Subject: A talking bird for next year's robot classes

Hello,

We make circuit boards and classroom kits for a national chain of after-school robotics classes. The chain reviews our range every year and wants an animal that greets people. Please design a table-top, bird-shaped construction kit robot. We expect to need 10,000 kits a year.

A clap, or a key on our 38 kHz infrared handset, starts a greeting of up to 10 seconds that the pupils have recorded. While it plays, the beak opens at least 30 degrees and both wings sweep at least 40 degrees, in step, about once a second. Expect a few hundred greetings a term, indoors.

The finished bird goes into a storage box 280 mm high, 220 mm long and 125 mm wide inside, and may weigh 650 g with its cells. It should stand on a desk that slopes 5 degrees. With the body held, a 5 N push forward or back at the top of the head must not change the pose.

It must bolt to the sets that the classes already own: M3 x 0.5 screws and 3.2 mm holes on a 10 mm grid. It runs on AA cells (IEC LR6), which the classes stock.

Pupils aged about ten build it with a screwdriver, small spanners and a hex key. They will put cells and plugs in the wrong way round, and they will hold the beak or a wing while it is driven. Neither may put the bird out of use.

Our tool room looks after small tools only. Any tool made for this bird must therefore serve later models too, and nothing should need a tool that only makes bird shapes.

Regards,
Product manager, classroom kits

# The design

## What has to move, and what may hold it

There is no payload. I allow 0.020 N m to move the beak and 0.015 N m for the wings. The hard case is a pupil holding one of them while the drive stalls. The other loads are the push on the head and the bird's own weight, about 5.4 N.

Everything must come from general pieces on the 10 mm grid, so the bird's shape has to come from how they are arranged.

| Choice | Alternative | Why it loses |
|---|---|---|
| One hobby servo for beak and wings | Three servos | Two more add 2 x 41 g, so 550 g becomes 632 g of the 650 allowed. Stall current rises from 1 A to 3 A, from AA cells |
| Two links from one crank | Crank to beak, then beak to wings | The beak and wing pins lie only 17 mm apart, off the grid, and the beak would carry the wings' load |
| Perforated laminate head plates | 1 mm steel plates | 65 g each against 24 g; the pair adds about 80 g |
| The same | Moulded head shell | It needs a bird-only mould |
| Head braced by a triangle | One screw each side | The pose would depend on how hard a child tightens it |

## One crank for beak and wings

The servo stands at the back of the head. Its crank is a four-hole strip with pins at 20 and 30 mm. Each pin drives a 40 mm link: one to an 18.7 mm arm on the lower beak, the other to a 22 mm lever on the wing shaft. A 34 degree swing opens the beak 35 degrees and sweeps the wings 46 degrees.

The pivots are 3.2 mm holes on 3 mm shanks. Three in a row lose 0.6 mm, which is 1.8 degrees at the beak and 1.6 at the wings. That leaves 33 and 44 degrees. A 32 degree swing would leave 31 at the beak, only a degree more than it needs, and the servo has backlash of its own.

| Drive | Needed | Available |
|---|---|---|
| Torque at the crank | 0.020 x 1.14 + 0.015 x 1.37 = 0.043 N m | 0.1 N m running, 0.3 N m at stall |
| Time for one beat | 1 s | 68 degrees / 300 degrees per second = 0.23 s |

At stall the worst link pull is 0.3 / (0.020 x sin 48°) = 20 N, with the crank at its shut end. In a link that is 20 / (4.1 x 1.6) = 3 MPa at its narrowest section.

The angles between links and driven arms stay between about 57 and 115 degrees. Two 7 mm standoffs on one head plate stop the linkage at -6.1 and 37.5 degrees. At the shut end the crank meets its stop before the beak's hooks touch.

The links run on plain shanks, with the thread starting beyond them. A lock nut can be tight while its link stays free. The 3 mm wing shaft turns directly in the head plates.

## A head that keeps its lean

Two 118 x 78 mm plates stand 56 mm apart inside. Each is screwed to a neck bracket on the chest. A flat stay with 40 mm between its holes closes a triangle and sets the lean at 10.3 degrees. A 5 N push at the head's top edge, up to 130 mm above the neck, gives 0.65 N m. The stay's line passes 21.5 mm from the neck screw, so each stay carries 0.65 / (2 x 0.0215) = 15 N.

## Boards as walls, cells as ballast

The controller and the voice board are the back and chest of the body, 60 mm apart, so no extra frame is needed. The sound sensor sits under the beak, and the infrared receiver sits on top of the head. The voice chip records 16 s.

Four AA cells give 6 V and hang under the body, which keeps their 92 g low. The legs clamp the case.

Each foot is three long brackets and a short one, fanned 17 degrees and stacked. Because they are stacked, only the outer toe and the heel touch the desk. The middle and inner toes hang 2 and 3 mm above it.

## Wrong cells, wrong plugs, held beaks

- A rib beside each plus contact stands 0.65 mm prouder than the contact. A plus nub, at least 1 mm high, reaches past it; a reversed cell's flat end does not.
- Only the servo's port carries cell voltage. Its socket has a 6.9 mm mouth, and the other three-pole plugs are 7.6 mm wide.
- The servo has its own 0.35 A resettable fuse, which opens within seconds of a stall. A 1.5 A fuse and a slide switch cover the whole bird. All three sit on the controller. The model leaves out the controller's processor, regulator and polarity guard.
- Every lead has a pull-off plug, and none crosses a moving joint.

## What each family is made from

| Pieces | Material | Process | What it asks of the shape |
|---|---|---|---|
| Frames, strips, adapter | FR4, 1.6 mm | Drilled in stacks, routed | Flat, one hole size; suits a board maker |
| Circuit boards | FR4, 1.6 mm | Etched, populated, soldered | Mounting holes on the bird's screw positions |
| Long and short brackets | Steel DC01, 1 mm, nickel | Stamped | One bend, holes clear of it |
| Tapped brackets, stays | Steel DC01, 1.5 mm, nickel | Stamped, then tapped in a jig | Thickness for M3 thread |
| Link posts, trunnions, crank pins | Brass C360, nickel | Turned from 5 mm hexagon | Flats for a spanner |
| Wing axle | Free-cutting steel, nickel | Turned, flats milled | Threads only outside the plates |
| Collars | Brass C360, nickel | Turned, cross-tapped | One hole for two screws |
| Eyes, battery case, strap | ABS | Injection moulded | Draft; the eye is a spool that can also serve as a track idler |
| Servo horn | Acetal | Injection moulded | Splined bore |
| Cell contacts | Brass C260, nickel | Blanked | Flat, round ends |

The servo, cells, springs, eyelets, standoffs, connectors, speaker, switch, fuses, infrared sensor and fasteners are bought.

## Building it, and opening it again

The battery case comes with its contacts eyeletted and its leads soldered, and the boards come populated, as the pupils have no tools for either.

1. Add legs and feet to the battery case, then the controller.
2. Lay one head plate flat. Fit the servo, lower beak and wing shaft from above, then horn, crank and links with the servo centred.
3. Add the upper beak and close the head with the second plate. Lock the wing shaft, then fit sensor, receiver and crest.
4. Screw the chest to the neck, put both onto the body and nut the wings on.
5. Fit cells, strap and plugs, and set the servo's start position.

The strap comes off by hand to change cells. Taking off the left wing and then the head plate behind it opens the linkage.

## Check against the brief

| Target | Verdict |
|---|---|
| Box 280 x 220 x 125 mm | Met: about 253 x 195 x 110 mm |
| 650 g | Met on an estimate of 550 g; to be weighed |
| Beak 30°, wings 40° | Met with play in the pivots: 33° and 44°. The beak can lose 3° more, so the servo's own backlash is to be tested; the stops leave 9.6° of spare swing |
| One beat a second, in step | Met: 0.23 s at full speed, one crank |
| 10 s greeting | Met: 16 s |
| Clap and 38 kHz handset | To be tested |
| Few hundred greetings a term | To be tested: laminate holes run on metal |
| 5° slope | To be tested: tips at an estimated 12° |
| 5 N on the head | To be tested: the stays take 15 N each, but the chest board may flex, and the neck brackets' short legs may twist, as their screws lie in one row. Both are to be worked out first, and the neck brackets' rear ends tied to the controller board if they give |
| M3, 10 mm grid, AA cells | Met: M3 x 0.5 threads, frames and brackets with holes 10 mm apart, and bays 14.8 mm wide for cells of 14.5 at most |
| Reversed cells | Met by the ribs |
| Wrong plugs | Servo port met; the 5 V plugs have no key, to be tested. Turned round, they swap ground and signal, so the boards must be shown to bear that, or get keyed headers |
| Held beak or wing | Not met with the crank fixed to the horn: the beak may bend and the wings slip. To be tested with the coupling named below |
| Built with hand tools | Met: the soldered and eyeletted parts come ready |
| No bird-only tools | Met: the moulds make spools, battery cases, straps and servo horns, and the press tools make brackets, stays and contacts, none of them bird-shaped |
| 10,000 a year | Not shown yet: these processes suit it, but the machine time for each kit is to be worked out |

There are four weak spots. I accept only the last, provided that the head passes its 5 N push:

- **Beak:** a stall held at the tip puts about 5.5 N on each half. At the first free hole that is 5.5 x 36 / 0.8 = 250 MPa in the lower bracket, and 5.5 x 46 / 0.8 = 320 MPa above if one of the two upper brackets takes it all. They may bend and need straightening. The upper beak is held by friction between two standoffs, so it may also turn.
- **Pinching:** the grip is stronger nearer the beak's hinge.
- **Wings:** they are held on their studs, and the standoffs on the shaft, by friction, so a held wing may slip and need setting again.
- **Neck:** the head and wings hang from the chest board on four screws.

For the first three, a sprung coupling between servo and crank must stay rigid at the 0.043 N m needed, and give way through the whole swing at no more than 0.1 N m, a third of stall. Its room is still to be shown, as the crank pins' studs clear the head plate by only 1.9 mm, and no bird should go to a class until it is fitted and has been tried with beak and wings held, and the grip near the hinge measured. The model doesn't have this coupling yet: its crank is still fixed to the horn.

design.py (build123d, millimetres) builds the pieces and their assembly, and ends with product, the parts list, where each made piece names the folder of its shop programs. Its other words: bodies: what moves as one, the first standing still; joins: how the copies of a body hold; joints: a tree, each at 0 in the pose drawn; flexible: thin and springy; stops: copies that meet at the end of a range; loops: pins that close a linkage; cables: drawn only; order: each copy with the way it comes from, and how far; show: about six seconds of the product at work; set: formed after fitting; yearly: how many are made in a year; spec: the ratings, loads, sizes and flows of such a product; drives: what moves each axis. Part 1 of 2:

FILE: design.py
"""Parrot robot from a bolt-together teaching kit. One hobby servo in the head opens the beak and beats both wings."""
import math
from collections import defaultdict

from build123d import *


# ---- The kit's system: M3 x 0.5 fasteners on a 10 mm grid
PITCH = 10
HOLE = 3.2
M3, M3_PITCH, M3_CORE = 3, 0.5, 2.5
MARGIN = 4                          # last hole to the edge
PLAY = 0.1                          # end play on each side of a link on the crank, and of the wing shaft
SCREW_HEADS = {3: (5.6, 2.4), 2: (4, 1.6)}      # thread: diameter and height of the pan head
NUT_AF, NUT_H, THIN_NUT_H, LOCK_NUT_H = 5.5, 2.4, 1.5, 4
WASHER_D, WASHER_T = 7, 0.5
SMALL_WASHER = (5, 2.2, 0.3)        # M2: outside, bore, thickness

# ---- Glass-epoxy frames and boards
LAMINATE = 1.6
MAIN_CORNER, FRAME_CORNER = 2, 0.8
TAB_LENGTH, TAB_DEPTH, TAB_PLACE = 5, 0.7, 0.28     # recesses left by the panel's break-off tabs; place as a share of the length

# ---- Steel brackets; legs and holes are measured from the outside corner
BRACKET_W, BRACKET_T, BEND_R, BRACKET_CORNER = 8, 1, 1, 0.8
FIRST_HOLE = 6
LONG_LEG, CLAW_LEG, SHORT_LEG = 60, 19, 20
LONG_HOLES = [FIRST_HOLE + PITCH * k for k in range(6)]
SHORT_HOLES = LONG_HOLES[:2]
MOUNT_T, MOUNT_R, MOUNT_FOOT, MOUNT_FLANGE = 1.5, 1.2, 19, 21.5
FOOT_HOLES, FLANGE_HOLES = [5, 15], [7.5, 17.5]     # tapped M3
STAY = 4 * PITCH                                    # between the two tapped holes of the neck's flat stay

# ---- Male-female standoffs, bought
STANDOFF_AF, STUD, STANDOFF_CHAMFER = 5, 6, 0.4
RELIEF_D, RELIEF_W = 2.3, 1                         # thread run-out at the shoulder
TAPPED = {7: 4.8, 15: 8, 20: 8, 30: 8, 35: 8, 40: 8}     # length: depth of the female thread
TAP_ROOM = 0.8                                      # drilled beyond the thread

# ---- Pivots, turned from the same hexagon bar: whatever swings runs on a plain shank, and the thread begins beyond it
PIVOT, PIVOT_THREAD, PIVOT_TAPPED = 7, 4.6, 4.6     # body of a link post; thread for its lock nut; depth of its female thread
FLOAT = 0.3                                         # end play on each side of a link on its post; it takes up the stack of servo, horn and crank
CRANK_COLLARS, CRANK_STUD = (1.5, 3.5), 4.6         # the crank's two pins, for the jaw's link and the wings' link
JAW_PLAY, TRUNNION_PIN = 0.2, 3                     # end play on each side of the jaw; the plain pins that it swings on
TRUNNION = PIVOT - JAW_PLAY
POST_SHANK, CRANK_SHANK = LAMINATE + 2 * FLOAT, LAMINATE + 2 * PLAY

# ---- Wing shaft
AXLE_LENGTH, AXLE_THREAD = 75, 7.4                  # the threads end outside the side plates
AXLE_FLAT, AXLE_FLAT_LENGTH = 1.2, 6                # seats of the two set screws, from the axis
COLLAR_AF, COLLAR_W, COLLAR_BORE = 12, 8, 3.05
COLLAR_BEVEL, COLLAR_LEAD = 1, 0.3
SET_SCREW = 5

# ---- Eye: the kit's track idler
EYE_D, EYE_WAIST, EYE_HUB, EYE_HEIGHT, EYE_WIDTH = 31, 24, 8.2, 19, 15
EYE_WALL, EYE_BARREL, EYE_FLOOR, EYE_DRAFT, EYE_FILLET = 1.6, 1, 2, 1, 0.4
EYE_SOCKET, EYE_SOCKET_DRAFT, SPACER = 5.15, 0.5, 15    # hexagon that takes a tapped spacer of this length, whose bore is the pupil
EYE_SLOTS, EYE_SLOT_R, EYE_SLOT_W, EYE_SLOT_ARC, EYE_TURN = 4, 7.3, 1.1, 58, 33

# ---- Standard-size hobby servo; z runs along its shaft from the underside of the lugs
SERVO_LENGTH, SERVO_WIDTH, SERVO_BELOW, SERVO_ABOVE = 40, 20, 27, 10
SERVO_SHAFT = 10                                    # shaft to the nearer end
LUG_SPAN, LUG_LENGTH, LUG_T, LUG_HOLE, LUG_SLOT = 49.5, 55, 2.5, 4.5, 2.6   # standard open lugs, 49.5 x 10: a stud of the kit's grid lies 0.25 off centre
SERVO_BOSS_D, SERVO_BOSS_TOP = 13, 11
SPLINE_TEETH, SPLINE_TIP, SPLINE_ROOT, SPLINE_TOP = 25, 5.9, 5.4, 15    # standard 25-tooth servo spline
SERVO_JOURNAL, SERVO_LEAD, SERVO_TAPPED = 6, -23.5, 8   # output journal; height at which the lead leaves; depth of the horn's thread
CASE_SCREW_D, CASE_SCREW_LENGTH, CASE_SCREW_INSET, CASE_SCREW_SUNK = 2, 20, 2.7, 1.6     # four screws hold its shells together
CASE_SCREWS = [(SERVO_LENGTH / 2 - SERVO_SHAFT + a * (SERVO_LENGTH / 2 - CASE_SCREW_INSET), b * (SERVO_WIDTH / 2 - CASE_SCREW_INSET),
                CASE_SCREW_SUNK - SERVO_BELOW) for a in (-1, 1) for b in (-1, 1)]
HORN_D, HORN_T, HORN_HUB, HORN_HEIGHT, HORN_FLOOR, HORN_FIT = 27, 2, 9, 5.7, 2.5, 0.06

# ---- Battery case for four AA cells (IEC LR6: 14.5 across at most, 49.5 to 50.5 long); z = 0 is the face that the legs bear on
CELL_D, CELL_LENGTH, CELL_NUB_D, CELL_NUB_H = 14.3, 50.3, 5.1, 1.2
CELL_PITCH, CELL_BAY = 16, 14.8
CASE_LENGTH, CASE_WIDTH, CASE_WALL, CASE_DRAFT = 57, 78, 1.5, 0.5
CASE_END_DEPTH, CASE_SIDE_DEPTH, LEG_GAP, CASE_FILLET = 12, 6, 8, 0.5
DIVIDER_LENGTH, DIVIDER_DEPTH = 40, 8
# A rib beside each plus contact leads the cell in, and stands 0.65 prouder than the eyelet, so that only a plus pole's nub (IEC LR6: 1 high at least) reaches it
KEY_RIB_Y, KEY_RIB_W, KEY_RIB_H, LEAD_IN, RIM_BEVEL = 4.2, 1.2, 1.2, 28, 0.7
SIGN_LENGTH, SIGN_W, SIGN_DEPTH, SIGN_X = 6, 1.2, 0.3, 19       # the + and - in each bay
SHROUD_D, SHROUD_BORE, SHROUD_H = 7.4, 5.4, 1.2     # a collar round each eyelet outside: its rim lies 0.6 down, out of reach of loose metal
LEAD_D, LEAD_HOLE, LEAD_BOSS = 1.4, 1.5, 3.6        # battery lead, and the sleeve in the rear wall that steadies it
STRAP_W, STRAP_T, STRAP_GAP, STRAP_TIP = 14, 1.8, 0.1, 1.4      # the strap under the cells, its play, and its ends' distance from the deck
BARB, CATCH_DEPTH, STRAP_TAB = 0.8, 4.2, (2.5, 1.4)     # its hooks, the ledges that they hang on, and the tabs that pull them off
CONTACT_T, CONTACT_W, TAG_REACH, TAG_HOLE = 0.25, 6.4, 7.5, 0.9
EYELET_D, EYELET_BORE, EYELET_HOLE, EYELET_RIM_H = 2, 1.5, 2.1, 0.3     # DIN 7340
EYELET_FLANGE, EYELET_CROWN, EYELET_ROLL = 3.8, 2.5, 3.2
# Conical springs of 1.8 N/mm press with 2.9 to 4.7 N on cells of 49.5 to 50.5 mm; the small end lies inside the 7 mm of a recessed minus pole
SPRING_WIRE, SPRING_BASE, SPRING_TIP, SPRING_TURNS, SPRING_FREE = 0.6, 8.7, 5.4, 2.5, 5.3
CELL_YS = [CELL_PITCH * (k - 1.5) for k in range(4)]
CELL_Z = -CELL_BAY / 2
CASE_INSIDE, CASE_HALF = CASE_LENGTH / 2 - CASE_WALL, CELL_YS[-1] + CELL_BAY / 2
SPRING_FITTED = 2 * CASE_INSIDE - CELL_LENGTH - EYELET_RIM_H - 2 * CONTACT_T
EYELET_GRIP = CONTACT_T + CASE_WALL + SMALL_WASHER[2]
# Places on the end walls as (end, y); the two leads leave at the rear
PLUS_POLES = [(1 if k % 2 else -1, y) for k, y in enumerate(CELL_YS)]
MINUS_POLES = [(-end, y) for end, y in PLUS_POLES]
LEAD_HOLES = [(-1, CELL_YS[0] + TAG_REACH), (-1, CELL_YS[-1] - TAG_REACH)]

# ---- Legs and body; x forward, y across, z up
LEG, LEG_X, LEG_Y = 40, 15, 35
TOE_SPREAD = 17
ANKLE_Z = CLAW_LEG + 3 * BRACKET_T                  # four brackets lie under the rear leg
CASE_Z = ANKLE_Z + LEG + WASHER_T
DECK_Z = CASE_Z + CASE_WALL
BODY_X = LEG_X + FOOT_HOLES[1]                      # inner faces of the two upright boards
BOARD_SCREW_Z = DECK_Z + FLANGE_HOLES[1]
BAR_Z = BOARD_SCREW_Z + 2 * PITCH
NECK_Z = BAR_Z + PITCH
NECK_X = BODY_X - LONG_HOLES[4]                     # the head is bolted here to two long brackets
STAY_X = BODY_X - LONG_HOLES[0]                     # and a stay runs up to each side plate from here

# ---- Head; places are (u, w) from the middle of a side plate, u forward and w up
HEAD_Y = (35 + BRACKET_T + 20) / 2                  # inner faces of the side plates: two standoffs and the beak's bracket
HEAD_OUT = HEAD_Y + LAMINATE
HEAD_U, HEAD_W = 35, 55                             # outermost holes
EYE_AT, BEAK_AT, JAW_AT, WING_AT = (5, 25), (25, 45), (5, 15), (5, -35)
POST_WS, POST = (45, -5), 30
STAY_AT = (-25, -35)
OPEN_STOP_AT, SHUT_STOP_AT = (-5, -5), (-15, -5)
SENSOR_W = -35
BEAK_DROOP, JAW_DROOP = 40, 8
BEAK_TAPER = 1                                      # the beak's two halves close toward the hook
FEATHER_DROOPS = (36, 22, 9)
CREST_RISE, CREST_DROOPS = 13.5, (21, 43)
MOUNT_Y = HEAD_Y - FOOT_HOLES[1]                    # screws of the two boards on the head
RECEIVER_W = HEAD_W + FLANGE_HOLES[0]
SENSOR_U = HEAD_U + FLANGE_HOLES[0]

# ---- Linkage: the crank's third hole drives the jaw's link and its fourth the wings' link
SERVO_AT = (-HEAD_U - PITCH / 2, (sum(POST_WS) - SERVO_LENGTH) / 2 + SERVO_SHAFT)
JAW_CRANK, WING_CRANK, LINK, LEVER = 2 * PITCH, 3 * PITCH, 4 * PITCH, COLLAR_AF / 2 + SHORT_HOLES[1]
SERVO_SWING = 34                                    # what the program uses
SHUT_STOP, OPEN_STOP = -6.1, 37.5                   # the crank meets one stop before the beak's hooks touch; the jaw's post meets the other. No dead centre lies between
LUG_Y = -HEAD_Y + MOUNT_T + POST + WASHER_T
CRANK_Y = LUG_Y + SPLINE_TOP + HORN_FLOOR
JAW_LINK_Y, WING_LINK_Y = (CRANK_Y - collar - PLAY - LAMINATE for collar in CRANK_COLLARS)
EAR_Y = HEAD_Y - PIVOT                              # the jaw's two ears
JAW_Y = EAR_Y - SHORT_HOLES[1]
LEVER_Y = WING_LINK_Y - FLOAT - PIVOT
COLLAR_YS = [LEVER_Y - hole for hole in SHORT_HOLES]
JAW_ARM_TOP = -FIRST_HOLE + 3 * BRACKET_T + 2 * LAMINATE
JAM_NUT_Y = HEAD_OUT + PLAY + WASHER_T
WING_Y = JAM_NUT_Y + THIN_NUT_H + 15

# ---- Circuit boards; places are on the board, from its middle
BODY_BOARD, RECEIVER_BOARD, SENSOR_BOARD, BOARD_CORNER = (78, 58), (78, 46), (46, 27), 2
BOARD_ROW = 25                                      # top and bottom rows of holes
VOICE_Z, CONTROLLER_Z = NECK_Z - BOARD_ROW, BAR_Z - PITCH
SENSOR_DROP = 9.5                                   # its screws lie this far above its middle
PIN_PITCH, PIN, PIN_HOLE, PIN_TAIL, PIN_TOP = 2.54, 0.64, 1, 3, 8.5     # standard 0.1 inch headers
HEADER_H, PLUG_LENGTH, PLUG_SEAT, ANGLE_PIN_Z = 2.5, 14, 3.5, 4
SOCKET = 0.6                                        # a plug's sprung contact, before the pin spreads it
POWER_PITCH, POWER_SOCKET, POWER_PLUG, POWER_FLOOR = 2.5, (7.4, 5.8, 7), (5.7, 4.1, 7.5), 2     # JST XH, two poles
# The servo's port alone carries the cells' voltage, so it is of another series: no 0.1 inch plug enters its shroud, and its plug fits no 0.1 inch header
PH_PITCH, PH_PIN, PH_HOLE, PH_CONTACT = 2, 0.5, 0.75, 0.46      # JST PH, three poles: pitch, pin, its hole, and the sprung contact before the pin spreads it
PH_SOCKET, PH_WALL, PH_FLOOR, PH_KEYWAY, PH_OFFSET = (7.9, 4.5, 6), 0.5, 1.15, 3, 0.55      # its shroud, whose middle lies beside the row of pins
PH_PLUG, PH_KEY, PH_FLANGE, PH_LEAD = (6.8, 3.4, 6.85), 2.8, (7.8, 4.5, 0.8), 0.3           # its plug, with key, finger flange and lead-in
SPEAKER_D, SPEAKER_H, SPEAKER_PINS = 22, 10.5, 10
MIC_D, MIC_H, MIC_LIFT = 9.4, 6, 1
KEY_BASE, KEY_CAP_D, KEY_H, KEY_PINS = 6, 9, 9, (6.5, 4.5)
SWITCH, SWITCH_KNOB, SWITCH_THROW, SWITCH_PITCH = (12.7, 6.9, 6), (4, 3, 3), 2.5, 4.7      # body, knob, the knob's place off the middle, and pins
FUSE = (4.5, 3.2, 1)                                # resettable, surface-mounted, size 1812
INFRARED, INFRARED_LENS = (6, 4, 7), 1.6            # body of the 38 kHz sensor, and the radius of its lens
PORT_PITCH, PORT_Y = 3.8, 7                         # outputs 2 to 8 and seven inputs in one row
SERVO_PORT, SERVO_PORT_AT = "OUT1", (0, 15.5)       # output 1 stands above the gap between them
PORTS = {name: (PORT_PITCH * (7 - k), PORT_Y) for k, name in enumerate([f"OUT{n}" for n in range(8, 0, -1)] + [f"IN{n}" for n in range(1, 8)])}
PORTS[SERVO_PORT] = SERVO_PORT_AT
BOARD_PORTS = ("OUT2", "IN1", "IN7")                # voice board, sound sensor, receiver
POWER_AT, SWITCH_AT, MAIN_FUSE_AT, SERVO_FUSE_AT = (4, -16), (-18, -12), (-5, -16), (-10, 15.5)
SPEAKER_AT, VOICE_MIC_AT, KEY_AT, VOICE_PORT_AT = (15, -5.5), (-25.5, -4), (-1.5, -14), (-26, -15.5)
SENSOR_MIC_AT, SENSOR_PORT_AT = (-7, -7), (-18, 3.5)
RECEIVER_PORT_AT, INFRARED_AT = (-27, -17), (22, 0)
# Dual-in-line chips in sockets (JEDEC MS-001 and MS-011): pins, span of the rows, place, direction of the rows
DECODER, VOICE_CHIP = (20, 7.62, (-7, -4.5), (0, 1)), (28, 15.24, (-12, 11.5), (1, 0))
DIP_SOCKET_H, DIP_LIFT, DIP_T, DIP_LEG, DIP_LEG_T, DIP_GRIP = 4.5, 0.6, 3.5, 0.5, 0.3, 0.04
CORE_D = 1.2                                        # one core of a flat lead

X, Y, Z = Vector(1, 0, 0), Vector(0, 1, 0), Vector(0, 0, 1)
LOW = (Align.CENTER, Align.CENTER, Align.MIN)
HIGH = (Align.CENTER, Align.CENTER, Align.MAX)


def way(angle):
    """Unit vector in the side view, so many degrees above forward."""
    return Vector(math.cos(math.radians(angle)), 0, math.sin(math.radians(angle)))


def spot(place, y=0.0):
    return Vector(place[0], y, place[1])


def slope(a, b):
    return math.degrees(math.atan2((b - a).Z, (b - a).X))


def elbow(a, reach_a, b, reach_b):
    """Where an arm from a meets an arm from b, clockwise of the line from a to b."""
    span = (b - a).length
    return a + way(slope(a, b) - math.degrees(math.acos((reach_a ** 2 + span ** 2 - reach_b ** 2) / (2 * reach_a * span)))) * reach_a


def row(count, pitch=PITCH):
    return [pitch * (k - (count - 1) / 2) for k in range(count)]


def pins(at, count, pitch, along):
    return [(at[0] + s * along[0], at[1] + s * along[1]) for s in row(count, pitch)]


def dip_pins(count, span, at=(0, 0), along=(1, 0)):
    return [pin for middle in pins(at, 2, span, along[::-1]) for pin in pins(middle, count // 2, PIN_PITCH, along)]


# ======================================================================== frames and boards
def laminate(size, corner, holes, lead_holes=(), fine_holes=(), tabs=False):
    length, width = size
    with BuildPart() as plate:
        with BuildSketch():
            RectangleRounded(length, width, corner)
            if tabs:
                with GridLocations(2 * round(TAB_PLACE * length), width + 1, 2, 2):
                    RectangleRounded(TAB_LENGTH, 2 * TAB_DEPTH + 1, TAB_DEPTH, mode=Mode.SUBTRACT)
            with Locations(*holes):
                Circle(HOLE / 2, mode=Mode.SUBTRACT)
            for spots, d in ((lead_holes, PIN_HOLE), (fine_holes, PH_HOLE)):
                if spots:
                    with Locations(*spots):
                        Circle(d / 2, mode=Mode.SUBTRACT)
        extrude(amount=LAMINATE)
    return plate.part


def frame(xs, ys, corner=FRAME_CORNER, tabs=True):
    return laminate((2 * (max(xs) + MARGIN), 2 * (max(ys) + MARGIN)), corner, [(x, y) for x in xs for y in ys], tabs=tabs)


def make_main_frame():
    return frame(row(12) + [0], row(8) + [0], MAIN_CORNER, tabs=False)


def make_middle_frame():
    return frame(row(8) + [0], row(2) + [0])


def make_strip_8():
    return frame(row(8), [0])


def make_strip_5():
    return frame(row(5), [0])


def make_strip_4():
    return frame(row(4), [0])


def make_adapter():
    return frame(row(2) + [0], row(2) + [0], tabs=False)


BORDER_HOLES = [(side * LEG_Y, y) for side in (-1, 1) for y in row(11, PITCH / 2)] + [(x, -BOARD_ROW) for x in row(13, PITCH / 2)]
NECK_HOLES = [(side * (HEAD_Y - hole), BOARD_ROW) for side in (-1, 1) for hole in SHORT_HOLES]
RECEIVER_HOLES = [(u, y) for u in (-HEAD_U, HEAD_U) for y in (-MOUNT_Y, MOUNT_Y)]
SENSOR_HOLES = [(y, SENSOR_DROP) for y in (-MOUNT_Y, MOUNT_Y)]
KEY_LEGS = [(x, y) for x in row(2, KEY_PINS[0]) for y in row(2, KEY_PINS[1])]


def make_controller():
    leads = [p for port in BOARD_PORTS for p in pins(PORTS[port], 3, PIN_PITCH, (0, 1))] + pins(POWER_AT, 2, POWER_PITCH, (1, 0)) + pins(SWITCH_AT, 3, SWITCH_PITCH, (1, 0))
    return laminate(BODY_BOARD, BOARD_CORNER, BORDER_HOLES + [(x, BOARD_ROW) for x in row(13, PITCH / 2)], leads, pins(SERVO_PORT_AT, 3, PH_PITCH, (1, 0)))


def make_voice_board():
    leads = pins(VOICE_PORT_AT, 3, PIN_PITCH, (0, 1)) + pins(SPEAKER_AT, 2, SPEAKER_PINS, (1, 0)) + pins(VOICE_MIC_AT, 2, PIN_PITCH, (1, 0))
    return laminate(BODY_BOARD, BOARD_CORNER, BORDER_HOLES + NECK_HOLES, leads + dip_pins(*VOICE_CHIP) + [(KEY_AT[0] + x, KEY_AT[1] + y) for x, y in KEY_LEGS])


def make_sound_sensor():
    return laminate(SENSOR_BOARD, BOARD_CORNER, SENSOR_HOLES, pins(SENSOR_PORT_AT, 3, PIN_PITCH, (1, 0)) + pins(SENSOR_MIC_AT, 2, PIN_PITCH, (1, 0)))


def make_receiver():
    return laminate(RECEIVER_BOARD, BOARD_CORNER, RECEIVER_HOLES, pins(RECEIVER_PORT_AT, 3, PIN_PITCH, (0, 1)) + pins(INFRARED_AT, 3, PIN_PITCH, (0, 1)) + dip_pins(*DECODER))


# ======================================================================== brackets
def angle_bracket(leg_x, holes_x, leg_z, holes_z, t, radius, hole):
    """Outside corner on the y axis, one leg along x and one along z."""
    with BuildPart() as bracket:
        with BuildSketch(Plane.XZ) as section:
            Polygon((0, 0), (leg_x, 0), (leg_x, t), (t, t), (t, leg_z), (0, leg_z), align=None)
            fillet(section.vertices().sort_by_distance((t, t, 0))[0], radius)
            fillet(section.vertices().sort_by_distance((0, 0, 0))[0], radius + t)
        extrude(amount=BRACKET_W / 2, both=True)
        fillet(bracket.edges().filter_by(Axis.Z).group_by(Axis.X)[-1] + bracket.edges().filter_by(Axis.X).group_by(Axis.Z)[-1], BRACKET_CORNER)
        with Locations(*[(x, 0, t) for x in holes_x]):
            Hole(hole / 2, t)
        with Locations(*[Location((t, 0, z), (0, 90, 0)) for z in holes_z]):
            Hole(hole / 2, t)
    return bracket.part


def make_long_bracket():
    return angle_bracket(LONG_LEG, LONG_HOLES, CLAW_LEG, SHORT_HOLES, BRACKET_T, BEND_R, HOLE)


def make_short_bracket():
    return angle_bracket(SHORT_LEG, SHORT_HOLES, SHORT_LEG, SHORT_HOLES, BRACKET_T, BEND_R, HOLE)


def make_motor_bracket():
    return angle_bracket(MOUNT_FOOT, FOOT_HOLES, MOUNT_FLANGE, FLANGE_HOLES, MOUNT_T, MOUNT_R, M3)


def make_stay():
    """Flat, with round ends and two tapped holes; the first is on the origin."""
    with BuildPart() as stay:
        with BuildSketch():
            SlotCenterPoint((STAY / 2, 0), (STAY, 0), BRACKET_W)
            with Locations((0, 0), (STAY, 0)):
                Circle(M3 / 2, mode=Mode.SUBTRACT)
        extrude(amount=MOUNT_T)
    return stay.part


# ======================================================================== turned pieces
def turned(*outline):
    """The half section of a round piece, from (radius, z) points."""
    with BuildSketch(Plane.XZ) as section:
        Polygon(*outline, align=None)
    return section.sketch


def hexagon(af, height, bevel):
    """Hexagon bar on z = 0 with its corners turned off at both ends."""
    r = af / 2
    with BuildPart() as bar:
        with BuildSketch():
            RegularPolygon(r, 6, major_radius=False)
        extrude(amount=height)
        ends = r / math.cos(math.radians(30)) - bevel
        revolve(turned((0, 0), (ends, 0), (ends + 1, 1), (ends + 1, height - 1), (ends, height), (0, height)), Axis.Z, mode=Mode.INTERSECT)
    return bar.part


def stud(root, length, relieved=False):
    """The half section of a 3 mm stud that stands on z = root; a negative length points down."""
    r, up = M3 / 2, math.copysign(1, length)
    run_out = [(RELIEF_D / 2, 0), (RELIEF_D / 2, RELIEF_W), (r, RELIEF_W)] if relieved else [(r, 0)]
    outline = [(0, 0), *run_out, (r, abs(length) - STANDOFF_CHAMFER), (r - STANDOFF_CHAMFER, abs(length)), (0, abs(length))]
    return turned(*[(x, root + up * z) for x, z in outline])


def tapped_post(length, tapped, stud_length, relieved=False):
    """Tapped end on z = 0, stud on top."""
    r, core, drilled = M3 / 2, M3_CORE / 2, tapped + TAP_ROOM
    with BuildPart() as post:
        add(hexagon(STANDOFF_AF, length, STANDOFF_CHAMFER))
        revolve(stud(length, stud_length, relieved), Axis.Z)
        revolve(turned((0, 0), (r + 0.1, 0), (r, 0.1), (r, tapped), (core, tapped), (core, drilled),
                       (0, drilled + core * math.tan(math.radians(31)))), Axis.Z, mode=Mode.SUBTRACT)
    return post.part


def make_link_post():
    return tapped_post(PIVOT, PIVOT_TAPPED, POST_SHANK + PIVOT_THREAD)


def make_trunnion():
    return tapped_post(TRUNNION, PIVOT_TAPPED, TRUNNION_PIN)


def crank_pin(collar):
    """A nut on the stud below z = 0 clamps the collar to the crank; the link turns above the collar."""
    with BuildPart() as pin:
        add(hexagon(STANDOFF_AF, collar, STANDOFF_CHAMFER))
        revolve(stud(0, -CRANK_STUD, relieved=True), Axis.Z)
        revolve(stud(collar, CRANK_SHANK + PIVOT_THREAD), Axis.Z)
    return pin.part


def make_short_crank_pin():
    return crank_pin(CRANK_COLLARS[0])


def make_long_crank_pin():
    return crank_pin(CRANK_COLLARS[1])


def make_axle():
    with BuildPart() as axle:
        Cylinder(M3 / 2, AXLE_LENGTH)
        chamfer(axle.edges().filter_by(GeomType.CIRCLE), STANDOFF_CHAMFER)
        with Locations(*[(-AXLE_FLAT, 0, y) for y in COLLAR_YS]):
            Box(M3, M3, AXLE_FLAT_LENGTH, align=(Align.MAX, Align.CENTER, Align.CENTER), mode=Mode.SUBTRACT)
    return axle.part


def make_collar():
    """The cross hole takes the lever's screw on one side and the set screw on the other."""
    with BuildPart() as collar:
        add(hexagon(COLLAR_AF, COLLAR_W, COLLAR_BEVEL))
        Cylinder(COLLAR_BORE / 2, COLLAR_W, align=LOW, mode=Mode.SUBTRACT)
        chamfer(collar.edges().filter_by(GeomType.CIRCLE).filter_by(lambda e: e.radius < M3), COLLAR_LEAD)
        with Locations((0, 0, COLLAR_W / 2)):
            Cylinder(M3 / 2, COLLAR_AF, rotation=(90, 0, 0), mode=Mode.SUBTRACT)
    return collar.part


# ======================================================================== mouldings
def eye_blank():
    """The spool before its socket and slots; the hub stands on z = 0."""
    lean = math.tan(math.radians(EYE_DRAFT))
    rim, waist, back, under = EYE_D / 2, EYE_WAIST / 2, EYE_HEIGHT - EYE_WIDTH, EYE_HEIGHT - EYE_WALL
    thin = EYE_WALL - 2 * lean * (rim - waist)
    with BuildPart() as spool:
        with BuildSketch(Plane.XZ) as section:
            Polygon((0, 0), (EYE_HUB / 2, 0), (EYE_HUB / 2 + lean * under, under), (waist - EYE_BARREL - lean * (under - back), under),
                    (waist - EYE_BARREL, back), (rim, back), (rim, back + thin), (waist, back + EYE_WALL), (waist, under),
                    (rim, EYE_HEIGHT - thin), (rim, EYE_HEIGHT), (0, EYE_HEIGHT), align=None)
            fillet(section.vertices().filter_by(lambda v: abs(v.Y - under) < 0.01 or abs(v.X - waist) < 0.01), EYE_FILLET)
        revolve(axis=Axis.Z)
    return spool.part


def eye_openings():
    """Socket, screw hole and the slots in the face."""
    with BuildPart() as openings:
        with BuildSketch(Plane.XY.offset(EYE_FLOOR)) as socket:
            RegularPolygon(EYE_SOCKET / 2, 6, major_radius=False)
            fillet(socket.vertices(), EYE_FILLET)
        extrude(amount=EYE_HEIGHT - EYE_FLOOR, taper=-EYE_SOCKET_DRAFT)
        Cylinder(HOLE / 2, EYE_FLOOR, align=LOW)
        with BuildSketch(Plane.XY.offset(EYE_HEIGHT)):
            for start in range(0, 360, 360 // EYE_SLOTS):
                SlotArc(Edge.make_circle(EYE_SLOT_R, Plane.XY, start, start + EYE_SLOT_ARC), EYE_SLOT_W)
        extrude(amount=-EYE_WALL)
    return openings.part


def make_eye():
    with BuildPart() as eye:
        add(eye_blank())
        add(eye_openings(), mode=Mode.SUBTRACT)
    return eye.part


def spline(more=0.0):
    step = 360 / SPLINE_TEETH
    corners = ((SPLINE_ROOT, -0.4), (SPLINE_TIP, -0.1), (SPLINE_TIP, 0.1), (SPLINE_ROOT, 0.4))
    with BuildSketch() as teeth:
        Polygon(*[Vector((d + more) / 2, 0).rotate(Axis.Z, step * (k + share)) for k in range(SPLINE_TEETH) for d, share in corners], align=None)
    return teeth.sketch


def make_horn():
    """The face that takes the crank is z = 0, with the hub below it."""
    with BuildPart() as horn:
        Cylinder(HORN_D / 2, HORN_T, align=HIGH)
        with BuildSketch(Plane.XY.offset(-HORN_T)):
            Circle(HORN_HUB / 2)
        extrude(amount=HORN_T - HORN_HEIGHT, taper=1)
        extrude(Pos(0, 0, -HORN_FLOOR) * spline(HORN_FIT), amount=HORN_HEIGHT, dir=-Z, mode=Mode.SUBTRACT)
        with Locations((0, 0, -HORN_HEIGHT)):
            Cone(SPLINE_TIP / 2 + 0.15, SPLINE_ROOT / 2 - 0.1, 0.5, align=LOW, mode=Mode.SUBTRACT)
        Hole(HOLE / 2)
        with PolarLocations(PITCH, 4):
            Hole(HOLE / 2)
    return horn.part


def on_end_walls(spots, proud=0.0):
    """Places on or above the outer faces of the case's end walls, with z outward."""
    return [Location((end * (CASE_LENGTH / 2 + proud), y, CELL_Z), (0, end * 90, 0)) for end, y in spots]


def case_windows():
    """A window in each side wall; the strap's hooks hang on the ledges under them."""
    with BuildPart() as windows:
        with GridLocations(0, 2 * CASE_HALF + CASE_WALL, 1, 2):
            Box(STRAP_W + 4 * STRAP_GAP, CASE_WALL, CATCH_DEPTH, align=HIGH)
    return windows.part


def make_battery_case():
    """An open holder that hangs under its deck; the cells lie along x."""
    outer, ramp = CASE_HALF + CASE_WALL, 1 / math.tan(math.radians(LEAD_IN))
    with BuildPart() as case:
        with BuildSketch():
            RectangleRounded(CASE_LENGTH, CASE_WIDTH, 2)
            with GridLocations(2 * LEG_X, 2 * LEG_Y, 2, 2):
                Circle(HOLE / 2, mode=Mode.SUBTRACT)
        extrude(amount=CASE_WALL)
        # side and end walls, with gaps for the legs
        with BuildSketch():
            RectangleRounded(CASE_LENGTH, 2 * outer, 0.75 + CASE_WALL)
            RectangleRounded(2 * CASE_INSIDE, 2 * CASE_HALF, 0.75, mode=Mode.SUBTRACT)
            with GridLocations(2 * LEG_X, 0, 2, 1):
                Rectangle(LEG_GAP, CASE_WIDTH, mode=Mode.SUBTRACT)
        extrude(amount=-CASE_END_DEPTH, taper=CASE_DRAFT)
        with BuildSketch():
            with GridLocations(0, CELL_PITCH, 1, 3):
                Rectangle(DIVIDER_LENGTH, CELL_PITCH - CELL_BAY)
        extrude(amount=-DIVIDER_DEPTH, taper=CASE_DRAFT)
        roots = case.edges().filter_by(GeomType.LINE).filter_by(lambda e: abs(e.center().Z) < 0.001 and e.length > 5)
        fillet(roots.filter_by(lambda e: abs(e.center().X) < CASE_INSIDE + 0.001 and abs(e.center().Y) < CELL_YS[-1]), CASE_FILLET)
        # the end walls slope down to the low side walls, and their rims lead the cells in
        with BuildSketch(Plane.YZ):
            Polygon((CASE_HALF - 1, -CASE_SIDE_DEPTH - 3), (CASE_HALF - 4, -CASE_END_DEPTH), (outer + 1, -CASE_END_DEPTH),
                    (outer + 1, -CASE_SIDE_DEPTH), (CASE_HALF - 0.8, -CASE_SIDE_DEPTH), align=None)
            mirror(about=Plane.YZ)
        extrude(amount=CASE_LENGTH, both=True, mode=Mode.SUBTRACT)
        with BuildSketch(Plane.XZ.offset(-CASE_HALF)):
            with Locations((0, -CASE_END_DEPTH)):
                Trapezoid(2 * (CASE_INSIDE + RIM_BEVEL), RIM_BEVEL * ramp, 90 - LEAD_IN, align=(Align.CENTER, Align.MIN))
        extrude(amount=2 * CASE_HALF, mode=Mode.SUBTRACT)
        # the key ribs continue that slope
        foot = CASE_END_DEPTH - RIM_BEVEL * ramp
        for (end, y), side in zip(PLUS_POLES, (-1, 1, 1, 1)):
            wall, crest = end * (CASE_INSIDE + 0.3), end * (CASE_INSIDE - KEY_RIB_H)
            with BuildSketch(Plane.XZ.offset(-y - side * KEY_RIB_Y)):
                corners = [(wall, 0), (crest - end * 0.08, 0), (crest, KEY_RIB_H * ramp - foot), (wall, -foot - 0.3 * ramp)]
                Polygon(*corners[::end], align=None)
            extrude(amount=KEY_RIB_W / 2, both=True)
        with BuildSketch():
            with Locations(*[(end * SIGN_X, y) for end, y in PLUS_POLES + MINUS_POLES]):
                Rectangle(SIGN_W, SIGN_LENGTH)
            with Locations(*[(end * SIGN_X, y) for end, y in PLUS_POLES]):
                Rectangle(SIGN_LENGTH, SIGN_W)
        extrude(amount=SIGN_DEPTH, mode=Mode.SUBTRACT)
        add(case_windows(), mode=Mode.SUBTRACT)
        with Locations(*on_end_walls(PLUS_POLES + MINUS_POLES, SHROUD_H)):
            Cylinder(SHROUD_D / 2, SHROUD_H + CASE_WALL / 2, align=HIGH)
            CounterBoreHole(EYELET_HOLE / 2, SHROUD_BORE / 2, SHROUD_H, SHROUD_H + CASE_WALL + 0.1)
        with Locations(*on_end_walls(LEAD_HOLES, SHROUD_H)):
            Cylinder(LEAD_BOSS / 2, SHROUD_H + CASE_WALL / 2, align=HIGH)
            Hole(LEAD_HOLE / 2, SHROUD_H + CASE_WALL + 0.1)
    return case.part


def make_cell_strap():
    """It snaps on across the four cells, in the case's coordinates; moulded along its width."""
    inner, catch, (tab, tab_t) = CASE_HALF + CASE_WALL + STRAP_GAP, STRAP_GAP - CATCH_DEPTH, STRAP_TAB
    radius = inner - CELL_YS[-1]
    with BuildPart() as strap:
        with BuildSketch(Plane.YZ):
            with BuildLine():
                floor = Line((0, -CELL_BAY), (CELL_YS[-1], -CELL_BAY))
                bend = JernArc(floor @ 1, (1, 0), radius, 90)
                back = Line((0, -CELL_BAY - STRAP_T), (CELL_YS[-1], -CELL_BAY - STRAP_T))
                knee = JernArc(back @ 1, (1, 0), radius + STRAP_T, 90)
                Polyline(bend @ 1, (inner, catch), (inner - BARB - STRAP_GAP, catch), (inner - BARB - STRAP_GAP, catch + 0.5), (inner + STRAP_GAP, -STRAP_TIP),
                         (inner + STRAP_T + tab, -STRAP_TIP), (inner + STRAP_T + tab, -STRAP_TIP - tab_t), (inner + STRAP_T, -STRAP_TIP - tab_t), knee @ 1)
                mirror(about=Plane.YZ)
            make_face()
        extrude(amount=STRAP_W / 2, both=True, taper=CASE_DRAFT)
    return strap.part


# ======================================================================== cell contacts
def contact(reach, far_hole):
    """A flat strip along x with round ends, an eyelet's hole on the origin and a second hole at its other end."""
    with BuildPart() as strip:
        with BuildSketch():
            SlotCenterPoint((reach / 2, 0), (reach, 0), CONTACT_W)
            Circle(EYELET_HOLE / 2, mode=Mode.SUBTRACT)
            with Locations((reach, 0)):
                Circle(far_hole / 2, mode=Mode.SUBTRACT)
        extrude(amount=CONTACT_T)
    return strip.part


def make_bridge_contact():
    return contact(CELL_PITCH, EYELET_HOLE)


def make_solder_tag():
    return contact(TAG_REACH, TAG_HOLE)


# ======================================================================== bought parts
def make_screw(length, d=M3):
    """ISO 7045 pan head with a cross recess."""
    r, (head, high), tip = d / 2, SCREW_HEADS[d], 0.12 * d
    rim, crown = (head / 2, 0.4 * high), (0.29 * head, high)
    with BuildPart() as screw:
        with BuildSketch(Plane.XZ):
            with BuildLine():
                Polyline(crown, (0, high), (0, -length), (r - tip, -length), (r, tip - length), (r, 0), (head / 2, 0), rim)
                RadiusArc(rim, crown, -0.6 * d)
            make_face()
        revolve(axis=Axis.Z)
        for plane in (Plane.XZ, Plane.YZ):
            with BuildSketch(plane):
                Polygon((-r, high), (-r / 3, 0.3 * high), (r / 3, 0.3 * high), (r, high), align=None)
            extrude(amount=tip, both=True, mode=Mode.SUBTRACT)
    return screw.part


def make_set_screw():
    with BuildPart() as screw:
        Cylinder(M3 / 2, SET_SCREW, align=HIGH)
        chamfer(screw.edges().sort_by(Axis.Z)[0], 0.35)
        with BuildSketch():
            RegularPolygon(0.75, 6, major_radius=False)
        extrude(amount=-2, mode=Mode.SUBTRACT)
    return screw.part


def make_nut(height=NUT_H, locking=False):
    with BuildPart() as nut:
        add(hexagon(NUT_AF, height, 0.4))
        if locking:
            with Locations((0, 0, NUT_H)):
                Cylinder(2.6, LOCK_NUT_H - NUT_H, align=LOW)
            fillet(nut.edges().group_by(Axis.Z)[-1], 0.5)
        Hole(M3 / 2)
    return nut.part


def make_standoff(length):
    return tapped_post(length, TAPPED[length], STUD, relieved=True)


def make_spacer():
    with BuildPart() as spacer:
        add(hexagon(STANDOFF_AF, SPACER, STANDOFF_CHAMFER))
        Hole(M3 / 2)
    return spacer.part


def make_washer(outside=WASHER_D, bore=HOLE, thickness=WASHER_T):
    with BuildPart() as washer:
        Cylinder(outside / 2, thickness, align=LOW)
        Hole(bore / 2)
    return washer.part


def make_eyelet(grip):
    """As set: its low, sloping flange bears on z = 0, and its tail is rolled over at -grip."""
    r, bore, high = EYELET_D / 2, EYELET_BORE / 2, EYELET_RIM_H
    with BuildPart() as eyelet:
        revolve(turned((bore, high), (bore, -grip - high), (EYELET_ROLL / 2 - high / 2, -grip - high), (EYELET_ROLL / 2, -grip), (r, -grip), (r, 0),
                       (EYELET_FLANGE / 2, 0), (EYELET_CROWN / 2, high)), Axis.Z)
    return eyelet.part


def make_cell_spring():
    """As fitted, on z = 0: an eye for the eyelet, a flat run out to the base coil, the cone, and a flat tip."""
    r = SPRING_WIRE / 2
    eye, base, tip, top = EYELET_HOLE / 2 + r, SPRING_BASE / 2 - r, SPRING_TIP / 2 - r, SPRING_FITTED - r
    stretches = [(0.7, eye, r), (0.6, base, r), (0.2, base, r), (SPRING_TURNS, tip, top), (0.35, tip, top)]     # turns, radius and height reached
    points, done, radius, height = [], 0, eye, r
    for turns, to_radius, to_height in stretches:
        steps = round(20 * turns)
        points += [Vector(radius + (to_radius - radius) * k / steps, 0, height + (to_height - height) * k / steps).rotate(Axis.Z, 360 * (done + turns * k / steps))
                   for k in range(steps)]
        done, radius, height = done + turns, to_radius, to_height
    with BuildPart() as spring:
        with BuildLine():
            wire = Spline(*points)
        with BuildSketch(Plane(wire @ 0, z_dir=wire % 0)):
            Circle(r)
        sweep(path=wire)
    return spring.part


def make_cell():
    with BuildPart() as cell:
        Cylinder(CELL_D / 2, CELL_LENGTH - CELL_NUB_H, align=LOW)
        chamfer(cell.edges().filter_by(GeomType.CIRCLE), 0.4)
        Cylinder(CELL_NUB_D / 2, CELL_LENGTH, align=LOW)
    return cell.part


def make_servo_case():
    """Three shells with lugs; motor, four spur stages, potentiometer and driver are sealed inside."""
    middle = SERVO_LENGTH / 2 - SERVO_SHAFT
    with BuildPart() as case:
        with BuildSketch(Plane.XY.offset(-SERVO_BELOW)):
            with Locations((middle, 0)):
                RectangleRounded(SERVO_LENGTH, SERVO_WIDTH, 1.5)
        extrude(amount=SERVO_BELOW + SERVO_ABOVE)
        fillet(case.edges().group_by(Axis.Z)[0] + case.edges().group_by(Axis.Z)[-1], 0.8)
        with BuildSketch(Plane.XY.offset(5 - SERVO_BELOW), Plane.XY.offset(-2.5)):
            with Locations((middle, 0)):
                Rectangle(SERVO_LENGTH + 1, SERVO_WIDTH + 1)
                RectangleRounded(SERVO_LENGTH - 0.5, SERVO_WIDTH - 0.5, 1.3, mode=Mode.SUBTRACT)
        extrude(amount=0.3, mode=Mode.SUBTRACT)
        with BuildSketch():
            with Locations((middle, 0)):
                RectangleRounded(LUG_LENGTH, SERVO_WIDTH - 2, 2)
                with GridLocations(LUG_SPAN, PITCH, 2, 2):
                    Circle(LUG_HOLE / 2, mode=Mode.SUBTRACT)
                with GridLocations(LUG_LENGTH, PITCH, 2, 2):
                    Rectangle(LUG_LENGTH - LUG_SPAN, LUG_SLOT, mode=Mode.SUBTRACT)
        extrude(amount=LUG_T)
        with BuildSketch(Plane.XZ):
            with Locations((middle, LUG_T)):
                Trapezoid(LUG_LENGTH - 1, 2.5, 18, align=(Align.CENTER, Align.MIN))
        extrude(amount=0.7, both=True)
        Cylinder(SERVO_BOSS_D / 2, SERVO_BOSS_TOP, align=LOW)
        with Locations((-SERVO_SHAFT, 0, SERVO_LEAD)):
            Box(4, 6.5, 3.5)
        with Locations(*CASE_SCREWS):
            Cylinder(SCREW_HEADS[CASE_SCREW_D][0] / 2 + 0.15, CASE_SCREW_SUNK, align=HIGH, mode=Mode.SUBTRACT)
            Cylinder(CASE_SCREW_D / 2, CASE_SCREW_LENGTH + 2, align=LOW, mode=Mode.SUBTRACT)
        with Locations((0, 0, 2)):
            Cylinder(SERVO_JOURNAL / 2 + 0.03, SERVO_BOSS_TOP, align=LOW, mode=Mode.SUBTRACT)
            Cylinder(7.2, 4.1, align=LOW, mode=Mode.SUBTRACT)
    return case.part


def make_servo_output():
    with BuildPart() as output:
        with Locations((0, 0, 2.05)):
            Cylinder(7, 4, align=LOW)
            Cylinder(SERVO_JOURNAL / 2, SERVO_BOSS_TOP - 2, align=LOW)
        extrude(Pos(0, 0, SERVO_BOSS_TOP) * spline(), amount=SPLINE_TOP - SERVO_BOSS_TOP, dir=Z)
        with Locations((0, 0, SPLINE_TOP)):
            Hole(M3 / 2, SERVO_TAPPED)
    return output.part


def make_header():
    """Three pins along x; the board's face is z = 0."""
    with BuildPart() as header:
        Box(3 * PIN_PITCH, PIN_PITCH, HEADER_H, align=LOW)
        with Locations(*[(x, 0, -PIN_TAIL) for x in row(3, PIN_PITCH)]):
            Box(PIN, PIN, PIN_TAIL + PIN_TOP, align=LOW)
    return header.part


def make_angle_header():
    with BuildPart() as header:
        Box(3 * PIN_PITCH, PIN_PITCH, HEADER_H, align=LOW)
        for x in row(3, PIN_PITCH):
            with Locations((x, 0, -PIN_TAIL)):
                Box(PIN, PIN, PIN_TAIL + ANGLE_PIN_Z + PIN / 2, align=LOW)
            with Locations((x, 0, ANGLE_PIN_Z)):
                Box(PIN, PIN_TOP, PIN, align=(Align.CENTER, Align.MAX, Align.CENTER))
    return header.part


def make_plug():
    """Three-way housing with a rib that marks the ground side; its mouth is z = 0."""
    with BuildPart() as plug:
        Box(3 * PIN_PITCH, PIN_PITCH, PLUG_LENGTH, align=LOW)
        with Locations((-PIN_PITCH, PIN_PITCH / 2, 0)):
            Box(0.8, 0.8, PLUG_LENGTH / 2, align=LOW)
        with Locations(*[(x, 0, 0) for x in row(3, PIN_PITCH)]):
            Box(SOCKET, SOCKET, 6.5, align=LOW, mode=Mode.SUBTRACT)
        with Locations(*[(x, -PIN_PITCH / 2, 7.5) for x in row(3, PIN_PITCH)]):
            Box(1.4, 0.6, 2, align=LOW, mode=Mode.SUBTRACT)
    return plug.part


def make_power_socket():
    with BuildPart() as socket:
        Box(*POWER_SOCKET, align=LOW)
        with Locations((0, 0, POWER_FLOOR)):
            Box(*POWER_PLUG, align=LOW, mode=Mode.SUBTRACT)
            Box(1.5, POWER_SOCKET[1], POWER_PLUG[2], align=(Align.CENTER, Align.MIN, Align.MIN), mode=Mode.SUBTRACT)
        with Locations(*[(x, 0, -PIN_TAIL) for x in row(2, POWER_PITCH)]):
            Box(PIN, PIN, PIN_TAIL + 6, align=LOW)
    return socket.part


def make_power_plug():
    with BuildPart() as plug:
        Box(*POWER_PLUG, align=LOW)
        Box(1.3, POWER_SOCKET[1] / 2, POWER_PLUG[2], align=(Align.CENTER, Align.MIN, Align.MIN))
        with Locations(*[(x, 0, 0) for x in row(2, POWER_PITCH)]):
            Box(SOCKET, SOCKET, 5, align=LOW, mode=Mode.SUBTRACT)
    return plug.part


def make_servo_socket():
    """JST B3B-PH-K: three pins along x in a shroud with a keyway; the board's face is z = 0."""
    length, width, height = PH_SOCKET
    with BuildPart() as socket:
        with Locations((0, -PH_OFFSET, 0)):
            Box(*PH_SOCKET, align=LOW)
        with Locations((0, -PH_OFFSET, PH_FLOOR)):
            Box(length - 2 * PH_WALL, width - 2 * PH_WALL, height, align=LOW, mode=Mode.SUBTRACT)
            Box(PH_KEYWAY, width, height, align=(Align.CENTER, Align.MIN, Align.MIN), mode=Mode.SUBTRACT)
        with Locations(*[(x, 0, -PIN_TAIL) for x in row(3, PH_PITCH)]):
            Box(PH_PIN, PH_PIN, PIN_TAIL + height - 1, align=LOW)
    return socket.part


def make_servo_plug():
    """JST PHR-3, crimped to the servo's lead; its mouth is z = 0."""
    with BuildPart() as plug:
        with Locations((0, -PH_OFFSET, 0)):
            Box(*PH_PLUG, align=LOW)
            chamfer(plug.edges().group_by(Axis.Z)[0], PH_LEAD)
        with Locations((0, -PH_OFFSET, PH_LEAD)):
            Box(PH_KEY, PH_FLANGE[1] / 2, PH_PLUG[2] - PH_LEAD, align=(Align.CENTER, Align.MIN, Align.MIN))
        with Locations((0, -PH_OFFSET, PH_PLUG[2])):
            Box(*PH_FLANGE, align=HIGH)
        with Locations(*[(x, 0, 0) for x in row(3, PH_PITCH)]):
            Box(PH_CONTACT, PH_CONTACT, PH_SOCKET[2] - PH_FLOOR, align=LOW, mode=Mode.SUBTRACT)
    return plug.part


def make_dip_socket(count, span):
    """An open frame along x; the board's face is z = 0."""
    length = count / 2 * PIN_PITCH
    with BuildPart() as socket:
        with BuildSketch():
            Rectangle(length, span + PIN_PITCH)
            Rectangle(length - 2 * PIN_PITCH, span - 1.5 * PIN_PITCH, mode=Mode.SUBTRACT)
        extrude(amount=DIP_SOCKET_H)
        with Locations(*dip_pins(count, span)):
            Box(DIP_LEG, DIP_LEG_T, PIN_TAIL, align=HIGH)
        with Locations(*[(x, y, DIP_SOCKET_H) for x, y in dip_pins(count, span)]):
            Box(DIP_LEG - DIP_GRIP, DIP_LEG_T - DIP_GRIP, PIN_TAIL + 0.5, align=HIGH, mode=Mode.SUBTRACT)
    return socket.part


def make_dip_chip(count, span):
    """The shoulders of its legs stand on z = 0; the notch marks pin 1."""
    length, knee = count / 2 * PIN_PITCH, DIP_LIFT + DIP_T / 2
    with BuildPart() as chip:
        with Locations((0, 0, DIP_LIFT)):
            Box(length, span - 1.3, DIP_T, align=LOW)
        chamfer(chip.edges().group_by(Axis.Z)[-1], 0.3)
        with Locations((-length / 2, 0, DIP_LIFT + DIP_T)):
            Hole(1, 0.8)
        with Locations(*dip_pins(count, span)):
            Box(1.4, DIP_LEG_T, knee, align=LOW)
            Box(DIP_LEG, DIP_LEG_T, PIN_TAIL, align=HIGH)
        with Locations(*[(x, 0, knee) for x in row(count // 2, PIN_PITCH)]):
            Box(1.4, span + DIP_LEG_T, DIP_LEG_T, align=LOW)
    return chip.part


def make_speaker():
    with BuildPart() as speaker:
        Cylinder(SPEAKER_D / 2, SPEAKER_H, align=LOW)
        fillet(speaker.edges().sort_by(Axis.Z)[-1], 0.6)
        with Locations((0, 0, SPEAKER_H)):
            Hole(0.7, 1.5)
            for radius, count in ((3, 6), (6, 12)):
                with PolarLocations(radius, count):
                    Hole(0.7, 1.5)
        with GridLocations(SPEAKER_PINS, 0, 2, 1):
            Cylinder(0.4, PIN_TAIL, align=HIGH)
    return speaker.part


def make_microphone():
    with BuildPart() as mic:
        Cylinder(2.5, MIC_LIFT, align=LOW)
        with Locations((0, 0, MIC_LIFT)):
            Cylinder(MIC_D / 2, MIC_H, align=LOW)
        fillet(mic.edges().sort_by(Axis.Z)[-1], 0.4)
        with Locations((0, 0, MIC_LIFT + MIC_H)):
            Hole(MIC_D / 2 - 0.7, 0.3)
        with GridLocations(PIN_PITCH, 0, 2, 1):
            Cylinder(0.3, PIN_TAIL, align=HIGH)
    return mic.part


def make_felt():
    with BuildPart() as felt:
        Cylinder(MIC_D / 2 - 0.7, 0.3, align=HIGH)
    return felt.part


def make_record_key():
    with BuildPart() as key:
        Box(KEY_BASE, KEY_BASE, 3.5, align=LOW)
        Cylinder(1.7, KEY_H, align=LOW)
        with Locations((0, 0, KEY_H)):
            Cylinder(KEY_CAP_D / 2, 4.5, align=HIGH)
        fillet(key.edges().sort_by(Axis.Z)[-1], 1)
        with Locations(*[(x, y, 1) for x, y in KEY_LEGS]):
            Box(0.6, 0.6, PIN_TAIL + 1, align=HIGH)
    return key.part


def make_slide_switch():
    with BuildPart() as switch:
        Box(*SWITCH, align=LOW)
        with Locations((SWITCH_THROW, 0, SWITCH[2])):
            Box(*SWITCH_KNOB, align=LOW)
        with Locations(*[(x, 0, 0) for x in row(3, SWITCH_PITCH)]):
            Box(PIN, PIN, PIN_TAIL, align=HIGH)
    return switch.part


def make_fuse():
    with BuildPart() as fuse:
        Box(*FUSE, align=LOW)
    return fuse.part


def make_infrared_sensor():
    """Its lens looks along -y; the board's face is z = 0."""
    with BuildPart() as infrared:
        Box(*INFRARED, align=LOW)
        with Locations((0, -INFRARED[1] / 2, INFRARED[2] / 2)):
            Sphere(INFRARED_LENS)
        with Locations(*[(x, 0, 0) for x in row(3, PIN_PITCH)]):
            Box(PIN, PIN, PIN_TAIL, align=HIGH)
    return infrared.part


# ======================================================================== where each copy goes, in the order of assembly
places, bodies, joins, order = defaultdict(list), defaultdict(list), [], []


def seat(at, z, x=None):
    return Location(Plane(at, x_dir=x if x is not None else (Y if abs(z.X) > 0.5 else X), z_dir=z))


def turn(frame_place, vector):
    return (frame_place * Pos(vector)).position - frame_place.position

class Stage:
    """A sub-assembly. Places and directions are given in its frame; a piece comes in along its own z unless told otherwise."""

    def __init__(self, name, frame_place, body="frame"):
        self.name, self.frame, self.body, self.steps = name, frame_place, body, []

    def put(self, piece, at, z, x=None, come=None, travel=15, body=None, path=None):
        places[piece].append(self.frame * seat(at, z, x))
        name = f"{piece}-{len(places[piece])}"
        bodies[body or self.body].append(name)
        self.step(name, z if come is None else come, travel, path)
        return name

    def step(self, name, come, travel, path=None):
        move = {"path": [turn(self.frame, p) for p in path]} if path else {"from": turn(self.frame, come), "travel": travel}
        self.steps.append({"put": [name], **(move if self.steps else {})})

    def take(self, other, come, travel):
        order.append({"group": other.name, "steps": other.steps})
        self.step("@" + other.name, come, travel)

    def screw(self, at, z, length=6, **how):
        return self.put(f"Screw M3x{length}", at, z, **how)

    def bolt(self, at, z, grip, x=None, length=6):
        """A screw whose head bears at `at`, and its nut."""
        self.screw(at, z, length)
        self.put("Nut", at - z * grip, -z, x, travel=8)

    def bracket(self, piece, corner, leg_x, leg_z, come, travel=25):
        return self.put(piece, corner, leg_z, leg_x, come, travel)

    def strip(self, holes, first_hole, angle, z, **how):
        """A strip that runs from its first hole at this angle, with its thickness toward z."""
        return self.put(f"Strip {holes}", first_hole + way(angle) * (PITCH * (holes - 1) / 2), z, way(angle), **how)

    def solder(self, piece, board, at, x=X):
        name = self.put(piece, Vector(*at, LAMINATE), Z, x)
        joins.append([name, board, "solder"])
        return name

    def chip(self, piece, board, dip, x):
        count, _, at, _ = dip
        socket = self.solder(f"Socket {count}", board, at, x)
        joins.append([self.put(piece, Vector(*at, LAMINATE + DIP_SOCKET_H), Z, x), socket, "press"])      # sprung contacts grip the legs

    def microphone(self, board, at):
        mic = self.solder("Microphone", board, at)
        joins.append([self.put("Microphone felt", Vector(*at, LAMINATE + MIC_LIFT + MIC_H), Z), mic, "glue"])


def leaning(frame_place, at, angle):
    return frame_place * Pos(at) * Rot(0, -angle, 0)


# Neck bracket, stay and side plate form a triangle, which leans the head back by about 10 degrees
NECK, STAY_FOOT, NECK_ON_HEAD = Vector(NECK_X, 0, NECK_Z), Vector(STAY_X, 0, NECK_Z), spot((-HEAD_U, -HEAD_W))
HEAD_LEAN = slope(NECK, elbow(STAY_FOOT, STAY, NECK, (spot(STAY_AT) - NECK_ON_HEAD).length)) - slope(NECK_ON_HEAD, spot(STAY_AT))
HEAD = leaning(Location(), NECK, HEAD_LEAN) * Pos(-NECK_ON_HEAD)
JAW = leaning(HEAD, spot(JAW_AT), -JAW_DROOP)
BEAK = leaning(HEAD, spot(BEAK_AT), -BEAK_DROOP)
VOICE = seat(Vector(BODY_X, 0, VOICE_Z), X, Y)
CONTROLLER = seat(Vector(-BODY_X, 0, CONTROLLER_Z), -X, -Y)
SENSOR = HEAD * seat(Vector(SENSOR_U, 0, SENSOR_W - SENSOR_DROP), X, Y)
RECEIVER = HEAD * Pos(0, 0, RECEIVER_W)
SERVO = HEAD * seat(spot(SERVO_AT, LUG_Y), Y, Z)

JAW_PIN = spot(JAW_AT) + way(-JAW_DROOP) * PITCH + way(90 - JAW_DROOP) * (JAW_ARM_TOP - SHORT_HOLES[1])
JAW_CRANK_PIN = elbow(spot(SERVO_AT), JAW_CRANK, JAW_PIN, LINK)
CRANK_ANGLE = slope(spot(SERVO_AT), JAW_CRANK_PIN)
WING_CRANK_PIN = spot(SERVO_AT) + way(CRANK_ANGLE) * WING_CRANK
LEVER_PIN = elbow(spot(WING_AT), LEVER, WING_CRANK_PIN, LINK)
LEVER_ANGLE = slope(spot(WING_AT), LEVER_PIN)
SHAFT = leaning(HEAD, spot(WING_AT), LEVER_ANGLE)


def end_wall(end, y, inward=0.0):
    return Vector(end * (CASE_INSIDE - inward), y, CASE_Z + CELL_Z)


# ---- Battery case: three bridges put the cells in series. The leads are soldered to their tags on the bench, and threaded out through the wall
bird = Stage("bird", Location())
case = bird.put("Battery case", Z * CASE_Z, Z)
for piece, (end, y), along in [("Solder tag", PLUS_POLES[0], Y), *[("Bridge contact", pole, -Y) for pole in PLUS_POLES[1:]], ("Solder tag", MINUS_POLES[-1], -Y)]:
    bird.put(piece, end_wall(end, y), X * -end, along, path=[X * -end * 3, Z * -15])
for end, y in PLUS_POLES + MINUS_POLES:     # each eyelet is rolled over on a washer
    sprung = (end, y) in MINUS_POLES
    if sprung:
        bird.put("Cell spring", end_wall(end, y, CONTACT_T), X * -end, travel=8)
    washer = bird.put("Small washer", end_wall(end, y, -CASE_WALL), X * end)
    eyelet = bird.put("Long eyelet" if sprung else "Short eyelet", end_wall(end, y, CONTACT_T + sprung * SPRING_WIRE), X * -end, travel=8)
    joins.append([eyelet, washer, "stake"])

# ---- Legs clamp four brackets to the deck, each through a washer; two more make up for the toe that the front leg does not stand on
for side in (-1, 1):
    for end in (-1, 1):
        leg = Vector(end * LEG_X, side * LEG_Y, 0)
        bird.bracket("Motor bracket", Vector(end * BODY_X, leg.Y, DECK_Z), X * -end, Z, Z)
        packing = 3 if end > 0 else 1
        for k in range(packing):
            bird.put("Washer", leg + Z * (CASE_Z - k * WASHER_T), -Z)
        bird.put("Standoff 40", leg + Z * (CASE_Z - packing * WASHER_T - LEG), Z, come=-Z)
    # from the top: inner toe, middle toe, heel, outer toe
    ankle = Vector(-LEG_X, side * LEG_Y, ANKLE_Z)
    for layer, (piece, spread, hole) in enumerate([("Long bracket", -side * TOE_SPREAD, LONG_HOLES[-1]), ("Long bracket", 0, LONG_HOLES[-1]),
                                                   ("Short bracket", 180, SHORT_HOLES[-1]), ("Long bracket", side * TOE_SPREAD, LONG_HOLES[-1])]):
        out = X.rotate(Axis.Z, spread)
        bird.bracket(piece, ankle + out * hole - Z * layer * BRACKET_T, -out, -Z, -Z)
    bird.screw(ankle - Z * 4 * BRACKET_T, -Z, 10)
    bird.screw(ankle + X * 2 * LEG_X - Z * 2 * BRACKET_T, -Z)

# ---- Controller, the back wall, with two bars of paired standoffs
controller = Stage("controller", CONTROLLER)
board = controller.put("Controller", Vector(), Z)
port_headers = {port: controller.solder("Header", board, PORTS[port], Y) for port in BOARD_PORTS}
servo_socket = controller.solder("Servo socket", board, SERVO_PORT_AT, -X)
power_socket = controller.solder("Power socket", board, POWER_AT)
controller.solder("Slide switch", board, SWITCH_AT)
controller.solder("Main fuse", board, MAIN_FUSE_AT)
controller.solder("Servo fuse", board, SERVO_FUSE_AT)
for side in (-1, 1):
    bar = Vector(side * LEG_Y, BAR_Z - CONTROLLER_Z, 0)
    controller.put("Standoff 30", bar - Z * BODY_X, Z, come=-Z)
    controller.put("Nut", bar + Z * LAMINATE, Z)
    controller.put("Standoff 30", bar - Z * 2 * BODY_X, Z, come=-Z)
bird.take(controller, -X, 70)
for side in (-1, 1):
    bird.screw(Vector(-BODY_X - LAMINATE, side * LEG_Y, BOARD_SCREW_Z), -X)

# ---- Voice board, the chest
voice = Stage("voice", VOICE)
board = voice.put("Voice board", Vector(), Z)
